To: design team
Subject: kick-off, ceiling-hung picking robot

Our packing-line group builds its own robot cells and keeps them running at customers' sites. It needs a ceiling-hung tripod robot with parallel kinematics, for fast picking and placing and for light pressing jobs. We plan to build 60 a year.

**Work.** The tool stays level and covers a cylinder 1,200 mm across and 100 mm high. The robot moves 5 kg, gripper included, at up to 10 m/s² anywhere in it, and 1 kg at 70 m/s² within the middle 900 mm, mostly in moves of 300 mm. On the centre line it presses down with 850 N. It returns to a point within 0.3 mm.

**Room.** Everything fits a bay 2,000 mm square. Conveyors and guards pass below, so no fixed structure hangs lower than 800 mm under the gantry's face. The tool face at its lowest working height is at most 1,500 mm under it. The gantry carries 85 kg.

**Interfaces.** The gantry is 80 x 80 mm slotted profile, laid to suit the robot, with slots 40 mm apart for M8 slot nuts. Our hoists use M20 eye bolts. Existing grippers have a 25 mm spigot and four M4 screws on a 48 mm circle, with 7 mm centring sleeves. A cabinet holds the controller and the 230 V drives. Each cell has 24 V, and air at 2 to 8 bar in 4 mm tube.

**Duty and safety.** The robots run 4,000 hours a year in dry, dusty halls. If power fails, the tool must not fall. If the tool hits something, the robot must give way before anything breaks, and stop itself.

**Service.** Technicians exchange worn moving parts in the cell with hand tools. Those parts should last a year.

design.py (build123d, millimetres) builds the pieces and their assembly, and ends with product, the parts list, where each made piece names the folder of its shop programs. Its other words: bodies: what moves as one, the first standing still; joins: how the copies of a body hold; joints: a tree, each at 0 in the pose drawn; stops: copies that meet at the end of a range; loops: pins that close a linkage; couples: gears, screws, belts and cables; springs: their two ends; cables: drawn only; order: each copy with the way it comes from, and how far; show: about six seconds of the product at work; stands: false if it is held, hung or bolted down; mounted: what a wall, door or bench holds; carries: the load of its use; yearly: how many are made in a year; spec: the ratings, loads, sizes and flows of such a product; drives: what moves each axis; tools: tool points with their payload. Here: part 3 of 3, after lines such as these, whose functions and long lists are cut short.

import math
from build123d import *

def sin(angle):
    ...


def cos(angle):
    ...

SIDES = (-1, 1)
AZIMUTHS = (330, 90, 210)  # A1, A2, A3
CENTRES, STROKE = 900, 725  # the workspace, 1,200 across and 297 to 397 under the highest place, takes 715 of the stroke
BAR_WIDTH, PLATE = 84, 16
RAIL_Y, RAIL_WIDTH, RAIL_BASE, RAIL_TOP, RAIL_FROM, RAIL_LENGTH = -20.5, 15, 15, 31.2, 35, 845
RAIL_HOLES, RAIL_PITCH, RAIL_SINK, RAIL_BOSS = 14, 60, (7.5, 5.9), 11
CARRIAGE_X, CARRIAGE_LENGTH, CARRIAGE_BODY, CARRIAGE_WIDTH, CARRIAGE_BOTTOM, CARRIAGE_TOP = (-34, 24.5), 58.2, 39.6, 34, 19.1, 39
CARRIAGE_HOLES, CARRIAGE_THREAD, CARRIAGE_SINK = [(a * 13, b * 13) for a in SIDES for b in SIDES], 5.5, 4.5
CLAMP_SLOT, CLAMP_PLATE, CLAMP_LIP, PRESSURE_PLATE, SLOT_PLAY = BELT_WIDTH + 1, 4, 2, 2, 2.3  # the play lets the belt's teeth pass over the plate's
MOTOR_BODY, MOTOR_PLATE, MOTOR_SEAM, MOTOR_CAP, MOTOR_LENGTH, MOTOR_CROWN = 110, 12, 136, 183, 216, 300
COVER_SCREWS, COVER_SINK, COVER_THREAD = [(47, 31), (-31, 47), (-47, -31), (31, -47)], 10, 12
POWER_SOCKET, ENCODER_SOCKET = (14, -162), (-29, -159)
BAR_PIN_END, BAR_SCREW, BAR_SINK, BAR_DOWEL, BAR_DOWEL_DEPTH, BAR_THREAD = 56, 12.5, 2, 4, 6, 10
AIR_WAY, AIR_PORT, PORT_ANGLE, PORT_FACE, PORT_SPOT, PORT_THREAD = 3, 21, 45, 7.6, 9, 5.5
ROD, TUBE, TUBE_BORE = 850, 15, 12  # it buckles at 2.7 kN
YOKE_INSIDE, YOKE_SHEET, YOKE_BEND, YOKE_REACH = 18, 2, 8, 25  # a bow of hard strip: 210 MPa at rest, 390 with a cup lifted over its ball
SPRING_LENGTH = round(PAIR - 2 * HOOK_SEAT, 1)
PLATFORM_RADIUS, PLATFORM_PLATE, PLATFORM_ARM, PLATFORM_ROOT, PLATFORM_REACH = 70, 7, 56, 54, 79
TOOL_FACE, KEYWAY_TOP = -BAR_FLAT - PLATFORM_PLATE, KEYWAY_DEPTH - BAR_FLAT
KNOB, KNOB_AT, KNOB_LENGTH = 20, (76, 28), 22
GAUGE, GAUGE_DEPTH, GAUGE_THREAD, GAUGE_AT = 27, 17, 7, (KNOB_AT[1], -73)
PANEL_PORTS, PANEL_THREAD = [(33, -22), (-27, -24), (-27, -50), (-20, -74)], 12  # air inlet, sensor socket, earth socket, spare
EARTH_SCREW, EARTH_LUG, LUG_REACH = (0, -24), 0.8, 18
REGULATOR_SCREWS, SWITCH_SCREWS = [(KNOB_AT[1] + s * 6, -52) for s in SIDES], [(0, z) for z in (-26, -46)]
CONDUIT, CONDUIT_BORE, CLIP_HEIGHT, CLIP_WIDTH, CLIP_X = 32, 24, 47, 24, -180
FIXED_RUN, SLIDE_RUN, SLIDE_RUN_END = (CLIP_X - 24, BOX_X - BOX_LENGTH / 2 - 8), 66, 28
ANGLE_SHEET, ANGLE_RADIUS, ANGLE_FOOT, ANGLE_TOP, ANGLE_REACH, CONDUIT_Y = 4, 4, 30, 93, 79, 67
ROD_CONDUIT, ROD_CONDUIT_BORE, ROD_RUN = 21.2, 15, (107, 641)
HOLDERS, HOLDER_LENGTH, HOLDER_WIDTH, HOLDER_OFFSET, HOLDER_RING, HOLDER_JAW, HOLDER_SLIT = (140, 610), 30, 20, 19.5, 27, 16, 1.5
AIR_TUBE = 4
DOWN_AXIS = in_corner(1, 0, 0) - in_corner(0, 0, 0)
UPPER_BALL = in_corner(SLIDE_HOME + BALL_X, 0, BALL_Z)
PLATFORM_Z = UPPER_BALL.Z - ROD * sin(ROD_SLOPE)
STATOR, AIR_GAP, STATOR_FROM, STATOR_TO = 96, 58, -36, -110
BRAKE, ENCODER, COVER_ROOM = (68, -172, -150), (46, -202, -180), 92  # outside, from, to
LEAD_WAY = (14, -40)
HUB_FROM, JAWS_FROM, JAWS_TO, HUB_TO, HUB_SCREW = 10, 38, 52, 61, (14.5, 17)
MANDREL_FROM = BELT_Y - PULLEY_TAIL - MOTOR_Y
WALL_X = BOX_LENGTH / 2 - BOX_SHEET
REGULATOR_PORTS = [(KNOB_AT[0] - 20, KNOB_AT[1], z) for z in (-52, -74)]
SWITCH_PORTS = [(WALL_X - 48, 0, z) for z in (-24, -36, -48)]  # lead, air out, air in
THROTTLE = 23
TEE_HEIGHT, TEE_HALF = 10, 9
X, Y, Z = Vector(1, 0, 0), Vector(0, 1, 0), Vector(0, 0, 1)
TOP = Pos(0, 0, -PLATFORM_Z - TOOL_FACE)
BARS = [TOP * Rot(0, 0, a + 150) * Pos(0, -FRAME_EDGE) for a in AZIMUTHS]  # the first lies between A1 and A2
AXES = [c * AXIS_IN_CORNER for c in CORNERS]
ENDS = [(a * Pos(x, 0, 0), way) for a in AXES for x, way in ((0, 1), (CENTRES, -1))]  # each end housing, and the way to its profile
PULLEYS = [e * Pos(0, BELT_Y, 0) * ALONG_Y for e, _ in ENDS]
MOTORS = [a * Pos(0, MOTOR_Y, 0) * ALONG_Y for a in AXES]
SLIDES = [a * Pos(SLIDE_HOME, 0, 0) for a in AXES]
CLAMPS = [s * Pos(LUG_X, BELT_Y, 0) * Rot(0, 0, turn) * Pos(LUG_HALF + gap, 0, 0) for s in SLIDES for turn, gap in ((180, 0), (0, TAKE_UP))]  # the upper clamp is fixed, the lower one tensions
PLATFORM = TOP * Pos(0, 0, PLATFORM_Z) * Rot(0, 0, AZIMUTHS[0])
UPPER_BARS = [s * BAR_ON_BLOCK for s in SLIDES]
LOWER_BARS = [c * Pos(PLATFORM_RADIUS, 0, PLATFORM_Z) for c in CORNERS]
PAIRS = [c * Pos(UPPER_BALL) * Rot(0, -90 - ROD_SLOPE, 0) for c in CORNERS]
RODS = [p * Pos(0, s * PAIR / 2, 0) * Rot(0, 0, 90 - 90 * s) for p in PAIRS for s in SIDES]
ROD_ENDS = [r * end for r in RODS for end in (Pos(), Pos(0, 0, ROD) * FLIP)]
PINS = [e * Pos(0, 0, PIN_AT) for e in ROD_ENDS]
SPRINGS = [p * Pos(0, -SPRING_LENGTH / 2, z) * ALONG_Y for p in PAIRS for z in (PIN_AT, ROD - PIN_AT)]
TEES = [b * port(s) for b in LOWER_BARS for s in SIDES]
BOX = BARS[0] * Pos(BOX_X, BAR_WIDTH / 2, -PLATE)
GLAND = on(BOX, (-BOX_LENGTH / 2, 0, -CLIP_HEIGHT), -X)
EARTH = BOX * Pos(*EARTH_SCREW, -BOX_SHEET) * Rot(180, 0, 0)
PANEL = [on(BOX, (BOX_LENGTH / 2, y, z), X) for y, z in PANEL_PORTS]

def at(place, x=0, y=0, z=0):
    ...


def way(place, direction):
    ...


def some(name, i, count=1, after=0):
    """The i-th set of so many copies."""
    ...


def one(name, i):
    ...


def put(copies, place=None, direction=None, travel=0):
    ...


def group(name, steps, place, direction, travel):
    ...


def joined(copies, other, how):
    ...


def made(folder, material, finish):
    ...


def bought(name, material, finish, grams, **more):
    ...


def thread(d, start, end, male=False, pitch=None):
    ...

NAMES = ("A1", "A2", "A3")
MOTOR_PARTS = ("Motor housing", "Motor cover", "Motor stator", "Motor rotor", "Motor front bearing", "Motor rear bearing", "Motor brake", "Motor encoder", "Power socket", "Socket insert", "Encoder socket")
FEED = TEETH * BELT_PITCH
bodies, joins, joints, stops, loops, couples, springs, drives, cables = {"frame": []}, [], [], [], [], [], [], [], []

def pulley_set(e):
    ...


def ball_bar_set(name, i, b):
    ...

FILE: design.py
def rod_name(r):
    return f"{NAMES[r // 2]} rod {r % 2 + 1}"


for i, (name, axis) in enumerate(zip(NAMES, AXES)):
    runner = f"{name} slide"
    bodies[runner] = [one("Slide", i), one("Connection block", i), *ball_bar_set("Ball bar", i, i), *some("Carriage screw", i, 8), *some("Block screw", i, 8), *some("Grub screw", i, 4), one("Locking screw", i),
                      *[c for part in ("Carriage", "Belt clamp", "Clamp plate", "Pressure plate", "Tension screw", "Centring sleeve") for c in some(part, i, 2)]]
    bodies[f"{name} pulley"] = pulley_set(2 * i) + [one(part, i) for part in ("Expanding hub", "Mandrel screw", "Spider", "Clamping hub", "Hub screw", "Motor rotor")]
    bodies[f"{name} idler"] = pulley_set(2 * i + 1)
    joints.append({"name": name, "type": "slide", "on": "frame", "moves": runner, "at": at(SLIDES[i], 0, RAIL_Y, RAIL_TOP), "axis": way(axis, X), "range": [0, STROKE]})
    joints += [{"name": f"{name} {wheel}", "type": "hinge", "on": "frame", "moves": f"{name} {wheel}", "at": at(PULLEYS[2 * i + k]), "axis": way(axis, Y)} for k, wheel in enumerate(("pulley", "idler"))]
    stops += [{"joint": name, "at": k * STROKE, "between": [one("Slide", i), one("Buffer", 2 * i + k)]} for k in (0, 1)]
    couples.append({"follows": f"{name} pulley", "drive": name, "ratio": 360 / FEED, "between": [one("Pulley", 2 * i), one("Belt clamp", 2 * i)], "belt": one("Belt", i)})
    couples.append({"follows": f"{name} idler", "drive": f"{name} pulley", "between": [one("Pulley", 2 * i + 1), one("Pulley", 2 * i)], "belt": one("Belt", i)})
    drives.append({"joint": name, "by": [one("Motor stator", i), one("Motor rotor", i)], "rated": 349, "peak": 698, "speed": 5000, "brake": True})  # 5 and 10 N m at 90 mm a turn
    joins.append([one("Expanding hub", i), one("Pulley", 2 * i), "press"])  # it slides in and its screw spreads it
    joins += [[one("Clamping hub", i), one("Motor rotor", i), "clamp"],
              [one("Sealing disc", 3 * i), one("Drive housing", i), "snap"], *joined(some("Sealing disc", i, 3)[1:], one("Idler housing", i), "snap"),
              *joined(some("Dowel", i, 2, 12), one("Axis bracket", i), "press"), *joined(some("Dowel", i, 2, 18), one("Drive housing", i), "press"), *joined(some("Dowel", i, 2, 24), "Apex block-1", "press"),
              *joined(some("Dowel", i, 4)[::2], one("Corner plate", i), "press"), *joined(some("Dowel", i, 4)[1::2], one("Corner plate", (i + 1) % 3), "press"),
              *joined(some("Ball", i, 2), one("Ball bar", i), "glue"), *joined(some("Ball", i + 3, 2), one("Air ball bar", i), "glue"),
              [one("Ball bar dowel", i), one("Connection block", i), "press"], [one("Ball bar dowel", i + 3), "Platform-1", "press"]]
    for e, housing in ((2 * i, one("Drive housing", i)), (2 * i + 1, one("Idler housing", i))):
        joins += joined(some("Bearing inner ring", e, 2), one("Pulley", e), "press") + joined([one("Cover cap", e), one("Buffer", e)], housing, "snap")
        joins += joined(some("Spring pin", e, 2), housing, "press") + joined(some("Spring pin", e, 2), one("Profile", i), "press")
    for r in (2 * i, 2 * i + 1):
        bodies[rod_name(r)] = [one("Rod", r), *[c for part in ("Rod end", "Cup holder", "Cup", "Yoke pin", "E-clip") for c in some(part, r, 2)]]
        joints.append({"name": rod_name(r), "type": "ball", "on": runner, "moves": rod_name(r), "at": at(RODS[r]), "axis": way(axis, Y)})
        if r:
            loops.append({"type": "ball", "between": [rod_name(r), "platform"], "at": at(RODS[r], 0, 0, ROD), "axis": way(axis, Y)})
        for e in (2 * r, 2 * r + 1):
            joins += [[one("Rod end", e), one("Rod", r), "glue"], [one("Cup holder", e), one("Rod", r), "glue"], [one("Cup", e), one("Cup holder", e), "glue"]]
            joins += joined(some("Yoke bush", e, 2), one("Spring yoke", e), "press")
    for k, end in enumerate(("upper", "lower")):
        link, first, second = f"{name} {end} spring", 4 * i + k, 4 * i + k + 2
        bodies[link] = [c for e in (first, second) for c in (one("Spring yoke", e), *some("Yoke bush", e, 2))]  # only the spring, hooked round their waists, ties the two yokes; it keeps them in line
        joints.append({"name": link, "type": "hinge", "on": rod_name(2 * i), "moves": link, "at": at(PINS[first]), "axis": way(PAIRS[i], X)})
        loops.append({"between": [link, rod_name(2 * i + 1)], "at": at(PINS[second], (YOKE_INSIDE + YOKE_SHEET) / 2), "axis": way(PAIRS[i], X)})
        springs.append({"copy": one("Tension spring", 2 * i + k), "from": [link, at(SPRINGS[2 * i + k])], "to": [link, at(SPRINGS[2 * i + k], z=SPRING_LENGTH)]})

bodies["platform"] = ["Platform-1", "Tube plug-1", *some("Air tee", 0, 6), *[c for i in range(3) for c in ball_bar_set("Air ball bar", i, i + 3)]]
bodies["A1 slide"] += ["Angle bracket-1", *some("Angle screw", 0, 2), "Conduit clip-2", "Block screw-25", "Slide conduit-1"]
bodies[rod_name(1)] += ["Rod conduit-1", *some("Tubing holder", 0, 2), *some("Holder screw", 0, 4)]
joints.append({"name": "platform", "type": "ball", "on": rod_name(0), "moves": "platform", "at": at(RODS[0], 0, 0, ROD), "axis": way(AXES[0], Y)})
joins += [*joined(some("Clinch nut", 0, 4), "Interface chassis-1", "press"), *joined(some("Tubing holder", 0, 2), "Rod-2", "clamp"), *joined(some("Tubing holder", 0, 2), "Rod conduit-1", "clamp"),
          *joined(["Conduit fitting-1", "Conduit clip-1"], "Frame conduit-1", "clamp"), ["Conduit clip-2", "Slide conduit-1", "clamp"]]
joins += [["Tube plug-1", "Air tee-3", "press"], ["Throttle-1", "Pressure switch-1", "press"]]  # the claws of push-in fittings hold these stems


def housing_steps(name, i, e):
    place, inward = ENDS[e]
    module = [put(one("Pulley", e))]
    for k, s in enumerate(SIDES):
        module += [put(one("Flange ring", 2 * e + k), place, s * Y, 50), put([one("Bearing inner ring", 2 * e + k), one("Bearing outer ring", 2 * e + k)], place, s * Y, 50)]
    steps = [put(one(name, i)), *group(f"pulley {e + 1}", module, place, Y, 90), put(one("Circlip", e), place, Y, 15), put(some("Spring pin", e, 2), place, inward * X, 15), put(one("Buffer", e), place, inward * X, 15)]
    return [*group(f"end {e + 1}", steps, place, -inward * X, 25), put(some("Tie screw", e, 3), place, -inward * X, 90)]


def ball_bar_steps(name, i, b, place):
    steps = [put(one(name, i)), *[put(one("Ball", 2 * b + k), place, s * Y, 15) for k, s in enumerate(SIDES)]]
    steps += [put(one("Air tee", 2 * i + k), TEES[2 * i + k], Z, 10) for k in (0, 1) if b > 2]
    return [put(one("Ball bar dowel", b), place, Z, 15), *group(f"ball bar {b + 1}", steps, place, Z, 20), put(some("Ball bar screw", b, 2), place, Z, 25)]

def axis_steps(i):
    axis, motor = AXES[i], MOTORS[i]
    servo = [put([one(part, i) for part in MOTOR_PARTS]), put(some("Cover screw", i, 4), motor, -Z, 95), put(one("Clamping hub", i), motor, Z, 40), put(one("Hub screw", i), motor, X, 40)]
    runner = [put(one("Slide", i))]
    for c in (2 * i, 2 * i + 1):
        clamp = [put(one("Belt clamp", c)), {"put": [one("Clamp plate", c)], "path": [way(axis, (CLAMP_LIP + 0.5) * Z), way(CLAMPS[c], 40 * X)]}]
        runner += [*group(f"clamp {c + 1}", clamp, axis, -Z, 35), put(one("Tension screw", c), CLAMPS[c], X, 65)]
    return [
        put(one("Profile", i)), put(one("Rail", i), axis, Z, 10), put(some("Rail screw", i, RAIL_HOLES), axis, Z, 30), *[put(c, axis, -X, 130) for c in reversed(some("Carriage", i, 2))],
        # The slide's shoulder is pressed against both carriages while its screws are tightened.
        *group(f"slide {i + 1}", runner, axis, Z, 45), put(some("Carriage screw", i, 8), axis, Z, 20),
        *housing_steps("Drive housing", i, 2 * i), *housing_steps("Idler housing", i, 2 * i + 1),
        # The belt's ends are pushed into the open clamps and the pressure plates follow; the grub screws close them through the slide, and the lower clamp is drawn in 2 mm, to the belt's tension, and locked.
        {"put": [one("Belt", i)], "in_place": "threaded"}, *[put(c, axis, X, 140) for c in some("Pressure plate", i, 2)], put(some("Grub screw", i, 4), axis, Z, 35),
        put(one("Locking screw", i), axis, X, 85), put(some("Cover cap", i, 2), axis, Z, 15),
        put(some("Sealing disc", i, 3)[:2], axis, Y, 10), put(one("Sealing disc", 3 * i + 2), axis, -Y, 10),
        put(one("Coupling housing", i), motor, -Z, 20), put(some("Flange screw", i, 4), motor, -Z, 80),
        put(one("Expanding hub", i), motor, -Z, 105), put(one("Mandrel screw", i), motor, -Z, 100), put(one("Spider", i), motor, -Z, 60),
        *group(f"motor {i + 1}", servo, motor, -Z, 60), put(some("Motor screw", i, 4), motor, -Z, 30),
        put(some("Centring sleeve", i, 2), axis, Z, 10), put(one("Connection block", i), axis, Z, 15), put(some("Block screw", i, 8), axis, Z, 30),
        *ball_bar_steps("Ball bar", i, i, UPPER_BARS[i]),
    ]


def rod_steps(r):
    steps = [put(one("Rod", r))]
    if r == 1:
        steps += [put(one("Tubing holder", 1), RODS[r], Z, 235), put(one("Tubing holder", 0), RODS[r], -Z, 135), put("Rod conduit-1", RODS[r], -Z, 540), put(some("Holder screw", 0, 4), RODS[r], -Y, 25)]
    for e in (2 * r, 2 * r + 1):
        end = ROD_ENDS[e]
        bushed = [put(one("Spring yoke", e)), *[put(one("Yoke bush", 2 * e + k), end, s * X, 10) for k, s in enumerate(SIDES)]]
        steps += [put(one("Rod end", e), end, -Z, 25), put(one("Cup holder", e), end, -Z, 45), put(one("Cup", e), end, -Y, 15),
                  *group(f"yoke {e + 1}", bushed, end, -Y, 20), put(one("Yoke pin", e), end, -X, 35), put(one("E-clip", e), end, Z, 10)]
    return group(f"rod {r + 1}", steps, RODS[r], Y, 30)


# The screws of rails, slides, couplings, ball bars and end housings go in with thread locker
order = [put("Apex block-1")]
for i, axis in enumerate(AXES):
    order += [put(some("Dowel", i, 2, 24), axis, -X, 20), *group(NAMES[i], axis_steps(i), axis, -X, 20), put(some("Apex screw", i, 3), axis, X, 70)]
for i, axis in enumerate(AXES):
    order += [put(some("Dowel", i, 2, 18), axis, -X, 20), put(one("Axis bracket", i), axis, -X, 20), put(some("Bracket screw", i, 4), TOP, Z, 90),
              put(some("Dowel", i, 2, 12), TOP, Z, 20), put(one("Corner plate", i), TOP, Z, 20)]
order += [put(some("Dowel", 0, 12), TOP, Z, 20), *[put(one("Frame bar", i), TOP, Z, 25) for i in range(3)], put(some("Frame screw", 0, 24), TOP, Z, 35)]
order += [put(some("Frame screw", 0, 12, 24), TOP, Z, 50)]  # the pyramid is aligned, and these and the bracket screws are tightened through the frame
order += group("platform", [put("Platform-1"), *[s for i in range(3) for s in ball_bar_steps("Air ball bar", i, i + 3, LOWER_BARS[i])], put("Tube plug-1", TEES[2], -Y, 8)], TOP, -Z, 50)
for i in range(3):  # the platform lies on a fixture, and each pair gets its springs before the next is hung
    order += [*rod_steps(2 * i), *rod_steps(2 * i + 1), put(some("Tension spring", i, 2), PAIRS[i], -X, 30)]
order += group("interface", [
    put("Interface chassis-1"), {"put": some("Clinch nut", 0, 4), "path": [way(BOX, 6 * Z), way(BOX, 70 * Y)]}, put(["Air inlet-1", "Sensor socket-1", "Earth socket-1", "Blanking plug-1"], BOX, X, 15), put(some("Panel nut", 0, 4), BOX, -X, 12),
    put("Pressure switch-1", BOX, -X, 20), put("Throttle-1", BOX, -X, 15), put("Regulator-1", BOX, Y, 40), put(some("Button screw", 1, 4), BOX, X, 12), put("Pressure gauge-1", BOX, X, 12),
    put("Conduit fitting-1", BOX, -X, 15), put("Fitting nut-1", BOX, X, 15)], BOX, -Z, 30)
order += [put(some("Chassis screw", 0, 4), BOX, -Z, 20), put("Earth lug-1", BOX, -Z, 10), put("Earth screw-1", BOX, -Z, 20), put("Interface cover-1", BOX, -Z, 110), put(some("Button screw", 0, 4), BOX, -Z, 12),
          put("Frame conduit-1", BOX, -X, 25), put("Conduit clip-1", BOX, -X, 45), put("Clip screw-1", TOP, Z, 30),
          *group("angle", [put("Angle bracket-1"), put("Conduit clip-2", SLIDES[0], Z, 10), put("Block screw-25", SLIDES[0], -Z, 20), put("Slide conduit-1", SLIDES[0], X, 30)], SLIDES[0], Y, 20),
          put(some("Angle screw", 0, 2), SLIDES[0], Y, 20)]


def spot(body, place, point, direction=None):
    return [body, at(place, *point)] + ([way(place, Vector(direction).normalized())] if direction else [])


def lead(d, finish, *spots):
    return {"d": d, "finish": finish, "through": list(spots)}


# Rails, all from the cabinet, which is left out; its cables end at the sockets.
#   Each axis: a servo drive on 230 V, 5 A rated and 10 A peak -> M23 socket -> stator (U, V, W, earth, temperature pair).
#   24 V, 0.6 A from the drive's brake output -> M23 socket -> holding brake, closed without current.
#   5 V, 0.2 A from the drive's feedback input -> encoder socket -> multi-turn encoder (supply, sense, data and clock pairs).
#   24 V, 0.1 A -> M12 socket -> pressure switch. With the stop buttons it opens the safety relay, which cuts the drives' torque and the brakes' supply.
#   Air, 2 to 8 bar -> inlet -> regulator and gauge, 2 bar -> throttle -> pressure switch -> conduit -> six tees -> lower cups. A lifted cup lets out more than the throttle passes.
#   Protective earth: each motor's through its M23 socket; the frame's from the earth socket to a screw of its own in a bare thread of the bar.
for m in MOTORS:
    (px, pz), (ex, ez), wall = POWER_SOCKET, ENCODER_SOCKET, -MOTOR_BODY / 2
    cables += [lead(4, "orange plastic", spot("frame", m, (px + 2, wall - 20, pz + 2), Y), spot("frame", m, (px + 2, wall + 3, pz + 2), Y), spot("frame", m, (*LEAD_WAY, BRAKE[2]), Z), spot("frame", m, (*LEAD_WAY, STATOR_TO - 8), Z)),
               lead(2, "red plastic", spot("frame", m, (px - 2, wall - 20, pz - 2), Y), spot("frame", m, (px - 2, -32, pz - 2), Y)),
               lead(3, "grey plastic", spot("frame", m, (ex, wall - 10, ez), Y), spot("frame", m, (ex, -38, ez), Y), spot("frame", m, (ex, -27, BRAKE[1] - 2), -Z), spot("frame", m, (-16, -16, ENCODER[1] + 10), (1, 1, 0)))]
loop = [spot("frame", BARS[0], (FIXED_RUN[0], BAR_WIDTH / 2, -PLATE - CLIP_HEIGHT), -X), spot("A1 slide", SLIDES[0], (-55, 395, -120), (-1, -1, 2)),
        spot("A1 slide", SLIDES[0], (SLIDE_RUN_END - SLIDE_RUN, CONDUIT_Y, ANGLE_TOP + CLIP_HEIGHT), X)]
cables += [
    lead(CONDUIT - 1, "black plastic", *loop),  # the conduit's free 810 mm, of which the end of the stroke takes 760; its ribs are left off, and its middle point only gives the shape in which it hangs
    lead(AIR_TUBE, "blue plastic", spot("frame", PANEL[0], (0, 0, -10), -Z), spot("frame", BOX, (40, KNOB_AT[1], -37), -Z), spot("frame", BOX, REGULATOR_PORTS[0], X)),
    lead(AIR_TUBE, "blue plastic", spot("frame", BOX, REGULATOR_PORTS[1], -X), spot("frame", BOX, (-4, 14, -61), (0, -1, 1)), spot("frame", BOX, Vector(SWITCH_PORTS[2]) - THROTTLE * X, X)),
    lead(3, "green and yellow plastic", spot("frame", EARTH, (LUG_REACH, 0, 2.5), X), spot("frame", BOX, (46, -33, -27), -Z), spot("frame", PANEL[2], (0, 0, -10), Z)),
    lead(3.5, "grey plastic", spot("frame", BOX, SWITCH_PORTS[0], -X), spot("frame", BOX, (24, -14, PANEL_PORTS[1][1]), -Y), spot("frame", PANEL[1], (0, 0, -10), Z)),
    lead(AIR_TUBE, "light grey plastic", spot("frame", BOX, SWITCH_PORTS[1], -X), spot("frame", GLAND, (0, 0, -11), Z), *loop, spot("A1 slide", SLIDES[0], (SLIDE_RUN_END, CONDUIT_Y, ANGLE_TOP + CLIP_HEIGHT), X),
         spot(rod_name(1), RODS[1], (-HOLDER_OFFSET, 0, ROD_RUN[0]), Z), spot(rod_name(1), RODS[1], (-HOLDER_OFFSET, 0, ROD_RUN[1]), Z), spot(rod_name(1), RODS[1], (-22, 14, 735), (0.3, 0.3, 1)),
         spot("platform", TEES[1], (0, TEE_HALF, TEE_HEIGHT), -Y)),
    *[lead(AIR_TUBE, "light grey plastic", spot("platform", TEES[a], (0, -TEE_HALF, TEE_HEIGHT), -Y), spot("platform", TEES[b], (0, TEE_HALF, TEE_HEIGHT), -Y)) for a, b in ((1, 0), (0, 5), (5, 4), (4, 3), (3, 2))],
]


def reach(x, y, drop):
    """The slides' travel that brings the platform to x, y, and so far below its highest place."""
    travel = {}
    for name, a in zip(NAMES, AZIMUTHS):
        gap = Vector(x * cos(a) + y * sin(a) + PLATFORM_RADIUS, y * cos(a) - x * sin(a), PLATFORM_Z - drop) - UPPER_BALL
        along = gap.dot(DOWN_AXIS)
        travel[name] = round(along - math.sqrt(along**2 - gap.length**2 + ROD**2), 1)
    return travel


PICK, PLACE, LIFTED, LOWERED = (-520, -300), (520, 300), 297, 397  # on the rim of the workspace
ALUMINIUM, EXTRUDED, SHEET, ANODISED, BLACK_ANODISED = "aluminium 6061-T6", "aluminium 6063-T6", "aluminium 5052-H32", "aluminium", "#2b2b2d anodised"
MOTOR, COUPLING_UNIT = "servo motor 112 mm, 230 V, 5 N m, with holding brake and multi-turn encoder", "backlash-free jaw coupling 42, bore 19, expanding mandrel 16 x 25"
PANEL_MALE = [thread(PANEL_THREAD, (0, 0, 0), (0, 0, -10), True, 1)]

product = {
    "name": "Tripod parallel kinematic robot, size 120",
    "yearly": 60,
    "pieces": {
        "Frame bar": made("frame_bar", ALUMINIUM, ANODISED),
        "Corner plate": made("corner_plate", ALUMINIUM, ANODISED),
        "Axis bracket": made("axis_bracket", ALUMINIUM, ANODISED),
        "Apex block": made("apex_block", ALUMINIUM, ANODISED),
        "Profile": made("profile", EXTRUDED, ANODISED),
        "Drive housing": made("drive_housing", ALUMINIUM, ANODISED),
        "Idler housing": made("idler_housing", ALUMINIUM, ANODISED),
        "Cover cap": made("cover_cap", "ABS", "#0f96d7 plastic"),
        "Sealing disc": made("sealing_disc", "TPU", "#2e2e30 plastic"),
        "Buffer": made("buffer", "rubber NBR", "black rubber"),
        "Pulley": made("pulley", "stainless steel 303", "stainless steel"),
        "Flange ring": made("flange_ring", ALUMINIUM, ANODISED),
        "Slide": made("slide", ALUMINIUM, ANODISED),
        "Belt clamp": made("belt_clamp", ALUMINIUM, ANODISED),
        "Clamp plate": made("clamp_plate", ALUMINIUM, ANODISED),
        "Pressure plate": made("pressure_plate", "stainless steel 304", "stainless steel"),
        "Coupling housing": made("coupling_housing", ALUMINIUM, ANODISED),
        "Connection block": made("connection_block", ALUMINIUM, ANODISED),
        "Ball bar": made("ball_bar", "aluminium 7075-T6", BLACK_ANODISED),
        "Air ball bar": made("air_ball_bar", "aluminium 7075-T6", BLACK_ANODISED),
        "Cup holder": made("cup_holder", "aluminium 7075-T6", BLACK_ANODISED),
        "Cup": made("cup", "PA6", "#303032 plastic"),
        "Rod end": made("rod_end", ALUMINIUM, ANODISED),
        "Spring yoke": made("spring_yoke", "stainless spring steel 301", "stainless steel"),
        "Yoke pin": made("yoke_pin", "stainless steel 303", "stainless steel"),
        "Tension spring": made("tension_spring", "stainless steel 304", "stainless steel"),
        "Platform": made("platform", ALUMINIUM, BLACK_ANODISED),
        "Interface chassis": made("interface_chassis", SHEET, "#58595b paint"),
        "Interface cover": made("interface_cover", SHEET, "#58595b paint"),
        "Angle bracket": made("angle_bracket", "structural steel S355", "#808285 paint"),
        "Tubing holder": made("tubing_holder", "PA12", "black plastic"),
        "Motor housing": bought(MOTOR, "aluminium", ANODISED, 1250, threads=[thread(4, (x, y, -MOTOR_SEAM), (x, y, COVER_THREAD - MOTOR_SEAM)) for x, y in COVER_SCREWS]),
        "Motor cover": bought(MOTOR, "aluminium", ANODISED, 650),
        "Motor stator": bought(MOTOR, "steel", "copper", 1750),
        "Motor rotor": bought(MOTOR, "steel", "steel", 1000),
        "Motor front bearing": bought(MOTOR, "steel", "steel", 106),
        "Motor rear bearing": bought(MOTOR, "steel", "steel", 45),
        "Motor brake": bought(MOTOR, "steel", "blackened steel", 400),
        "Motor encoder": bought(MOTOR, "plastic", "green plastic", 60),
        "Power socket": bought(MOTOR, "zinc", "nickel", 80),
        "Socket insert": bought(MOTOR, "plastic", "black plastic", 5),
        "Encoder socket": bought(MOTOR, "brass", "nickel", 20),
        "Expanding hub": bought(COUPLING_UNIT, "aluminium", ANODISED, 60, threads=[thread(6, (0, 0, JAWS_TO + 28), (0, 0, MANDREL_FROM + 25))]),
        "Spider": bought(COUPLING_UNIT, "TPU", "red plastic", 10),
        "Clamping hub": bought(COUPLING_UNIT, "aluminium", ANODISED, 82, threads=[thread(5, (-0.75, *HUB_SCREW), (-13, *HUB_SCREW))]),
        "Rail": bought("profile rail size 15 x 845, drilled at 60", "bearing steel 100Cr6", "steel", 1330),
        "Carriage": bought("recirculating ball carriage size 15, low, C 14.7 kN", "bearing steel 100Cr6", "blackened steel", 110, threads=[thread(4, (x, y, CARRIAGE_TOP), (x, y, CARRIAGE_TOP - CARRIAGE_THREAD)) for x, y in CARRIAGE_HOLES]),
        "Belt": bought("polyurethane toothed belt HTD 5M, 25 wide, steel cord, open-ended, 2,500 N allowable pull, 9 kN breaking", "TPU", "black rubber", 220),
        "Bearing inner ring": {"bought": "BEARING 6004"},
        "Bearing outer ring": {"bought": "BEARING 6004"},
        "Circlip": bought("DIN 472 circlip 42 x 1.75", "spring steel", "blackened steel", 6, flexible=True),
        "Spring pin": bought("ISO 8752 spring pin 4.5 x 16", "spring steel", "blackened steel", 1.3),
        "Centring sleeve": bought("centring sleeve 9 x 4", "stainless steel 303", "stainless steel", 1),
        "Ball": bought("ceramic ball 5/8 inch, bored 9", "ceramic", "white ceramic", 6),
        "Rod": bought("pultruded carbon fibre tube 15 x 12 x 798, 135 GPa, cross-drilled", "carbon fibre", "#38383a plastic", 79),
        "Yoke bush": bought("flanged dry-running polymer plain bearing 4 x 5.5 x 4, PTFE-filled", "acetal (POM)", "#d8d2b4 plastic", 0.1),
        "Air tee": bought("push-in tee M5 for 4 mm tube", "brass", "nickel", 5, threads=[thread(5, (0, 0, 0), (0, 0, -4), True)]),
        "Tube plug": bought("blanking plug for 4 mm push-in fitting", "PBT", "black plastic", 0.3),
        "Regulator": bought("miniature pressure regulator, 2 to 8 bar in, set to 2 bar", "PBT", "black plastic", 45,
                            threads=[thread(4, (WALL_X, y, z), (WALL_X - 8, y, z)) for y, z in REGULATOR_SCREWS] + [thread(5, (WALL_X, *GAUGE_AT), (WALL_X - GAUGE_THREAD, *GAUGE_AT))]),
        "Pressure gauge": bought("pressure gauge 27 mm, 0 to 4 bar, M5 with sealing ring", "brass", "nickel", 14, threads=[thread(5, (0, 0, 0), (0, 0, -GAUGE_THREAD), True)]),
        "Pressure switch": bought("in-line pressure switch 24 V, 0 to 10 bar", "PA6", "dark grey plastic", 30, threads=[thread(4, (WALL_X, y, z), (WALL_X - 8, y, z)) for y, z in SWITCH_SCREWS]),
        "Throttle": bought("plug-in flow control valve for 4 mm tube, with locking needle", "PBT", "black plastic", 6),
        "Air inlet": bought("bulkhead push-in fitting M12 x 1 for 4 mm tube", "brass", "nickel", 16, threads=PANEL_MALE),
        "Sensor socket": bought("M12 panel socket, 4 pins, A-coded", "brass", "nickel", 15, threads=PANEL_MALE),
        "Earth socket": bought("protective earth panel socket M12 x 1", "brass", "black plastic", 12, threads=PANEL_MALE),
        "Earth lug": bought("toothed ring terminal M5 for 2.5 mm2", "copper", "nickel", 1),
        "Blanking plug": bought("blanking plug M12 x 1", "PA6", "black plastic", 3, threads=PANEL_MALE),
        "Panel nut": bought("lock nut M12 x 1", "brass", "nickel", 4, threads=[thread(PANEL_THREAD, (0, 0, 0), (0, 0, 4), pitch=1)]),
        "Conduit fitting": bought("conduit fitting M32 x 1.5 with locking clip", "PA6", "black plastic", 26, threads=[thread(CONDUIT, (0, 0, 0), (0, 0, -11), True, 1.5)]),
        "Fitting nut": bought("lock nut M32 x 1.5", "PA6", "black plastic", 5, threads=[thread(CONDUIT, (0, 0, 0), (0, 0, 6), pitch=1.5)]),
        "Frame conduit": bought("corrugated conduit 32 mm, fixed run", "PA6", "black plastic", 35),  # this and the next are the two held ends of one conduit
        "Slide conduit": bought("corrugated conduit 32 mm, clamped end", "PA6", "black plastic", 7),
        "Rod conduit": bought("corrugated conduit 21 mm", "PA6", "black plastic", 30),
        "Conduit clip": bought("conduit clip 32 mm on a pillar", "PA6", "black plastic", 22, threads=[thread(5, (0, 0, 0), (0, 0, 15))]),
        **{name: {"bought": size} for name, size in {
            "Frame screw": "ISO4762 M8x20", "Motor screw": "ISO4762 M8x25", "Apex screw": "ISO4762 M6x20", "Bracket screw": "ISO4762 M6x35", "Mandrel screw": "ISO4762 M6x35", "Tie screw": "ISO4762 M5x75",
            "Flange screw": "ISO4762 M5x45", "Tension screw": "ISO4762 M5x25", "Clip screw": "ISO4762 M5x20", "Block screw": "ISO4762 M5x16", "Hub screw": "ISO4762 M5x16", "Chassis screw": "ISO4762 M5x12", "Earth screw": "ISO4762 M5x12",
            "Cover screw": "ISO4762 M4x80", "Ball bar screw": "ISO4762 M4x22", "Rail screw": "ISO4762 M4x20", "Angle screw": "ISO4762 M4x12", "Carriage screw": "ISO4762 M4x8", "Button screw": "ISO7380 M4x8", "Holder screw": "TAPPING 2.9x19",
            "Grub screw": "ISO4026 M5x16", "Locking screw": "ISO4026 M5x16", "Dowel": "ISO2338 6x20", "Ball bar dowel": "ISO2338 4x12", "E-clip": "DIN6799 3.2", "Clinch nut": "CLINCH M4"}.items()},
    },
    "bodies": bodies,
    "joins": joins,
    "joints": joints,
    "stops": stops,
    "loops": loops,
    "couples": couples,
    "springs": springs,
    "drives": drives,
    "tools": [{"on": "Platform-1", "at": at(PLATFORM, 0, 0, TOOL_FACE), "payload_kg": 5}],  # the controller holds 5 kg to 10 m/s2
    "carries": [{"on": ["Platform-1"], "newtons": 850}],  # the process force on the centre line, 309 N a slide in the workspace; 750 N within 300 across; further out only the payload
    "cables": cables,
    "order": order,
    "show": [{"move": reach(*place, drop), "seconds": seconds} for place, drop, seconds in (
        (PICK, LIFTED, 1), (PICK, LOWERED, 0.4), (PICK, LIFTED, 0.4), (PLACE, LIFTED, 1.2), (PLACE, LOWERED, 0.4), (PLACE, LIFTED, 0.4), ((0, 600), LIFTED, 0.8), ((0, -600), LIFTED, 1), ((0, 0), 0, 0.9))],
    "stands": False,  # it hangs from a gantry inside a guarded cell; z = 0 is the tool face at its highest, and no floor
    "mounted": some("Frame bar", 0, 3),
    "spec": {"size": [None, None, 944], "grams": 66000, "mates": [["Platform-1", "PCD 48"]],
             "flows": [{"of": "air", "bar": 2, "in": at(TEES[1], z=-PORT_FACE), "out": at(LOWER_BARS[0], 0, BAR_PIN_END - 2), "bore": 2}]},  # one of the six like ways from a tee to its ball
}
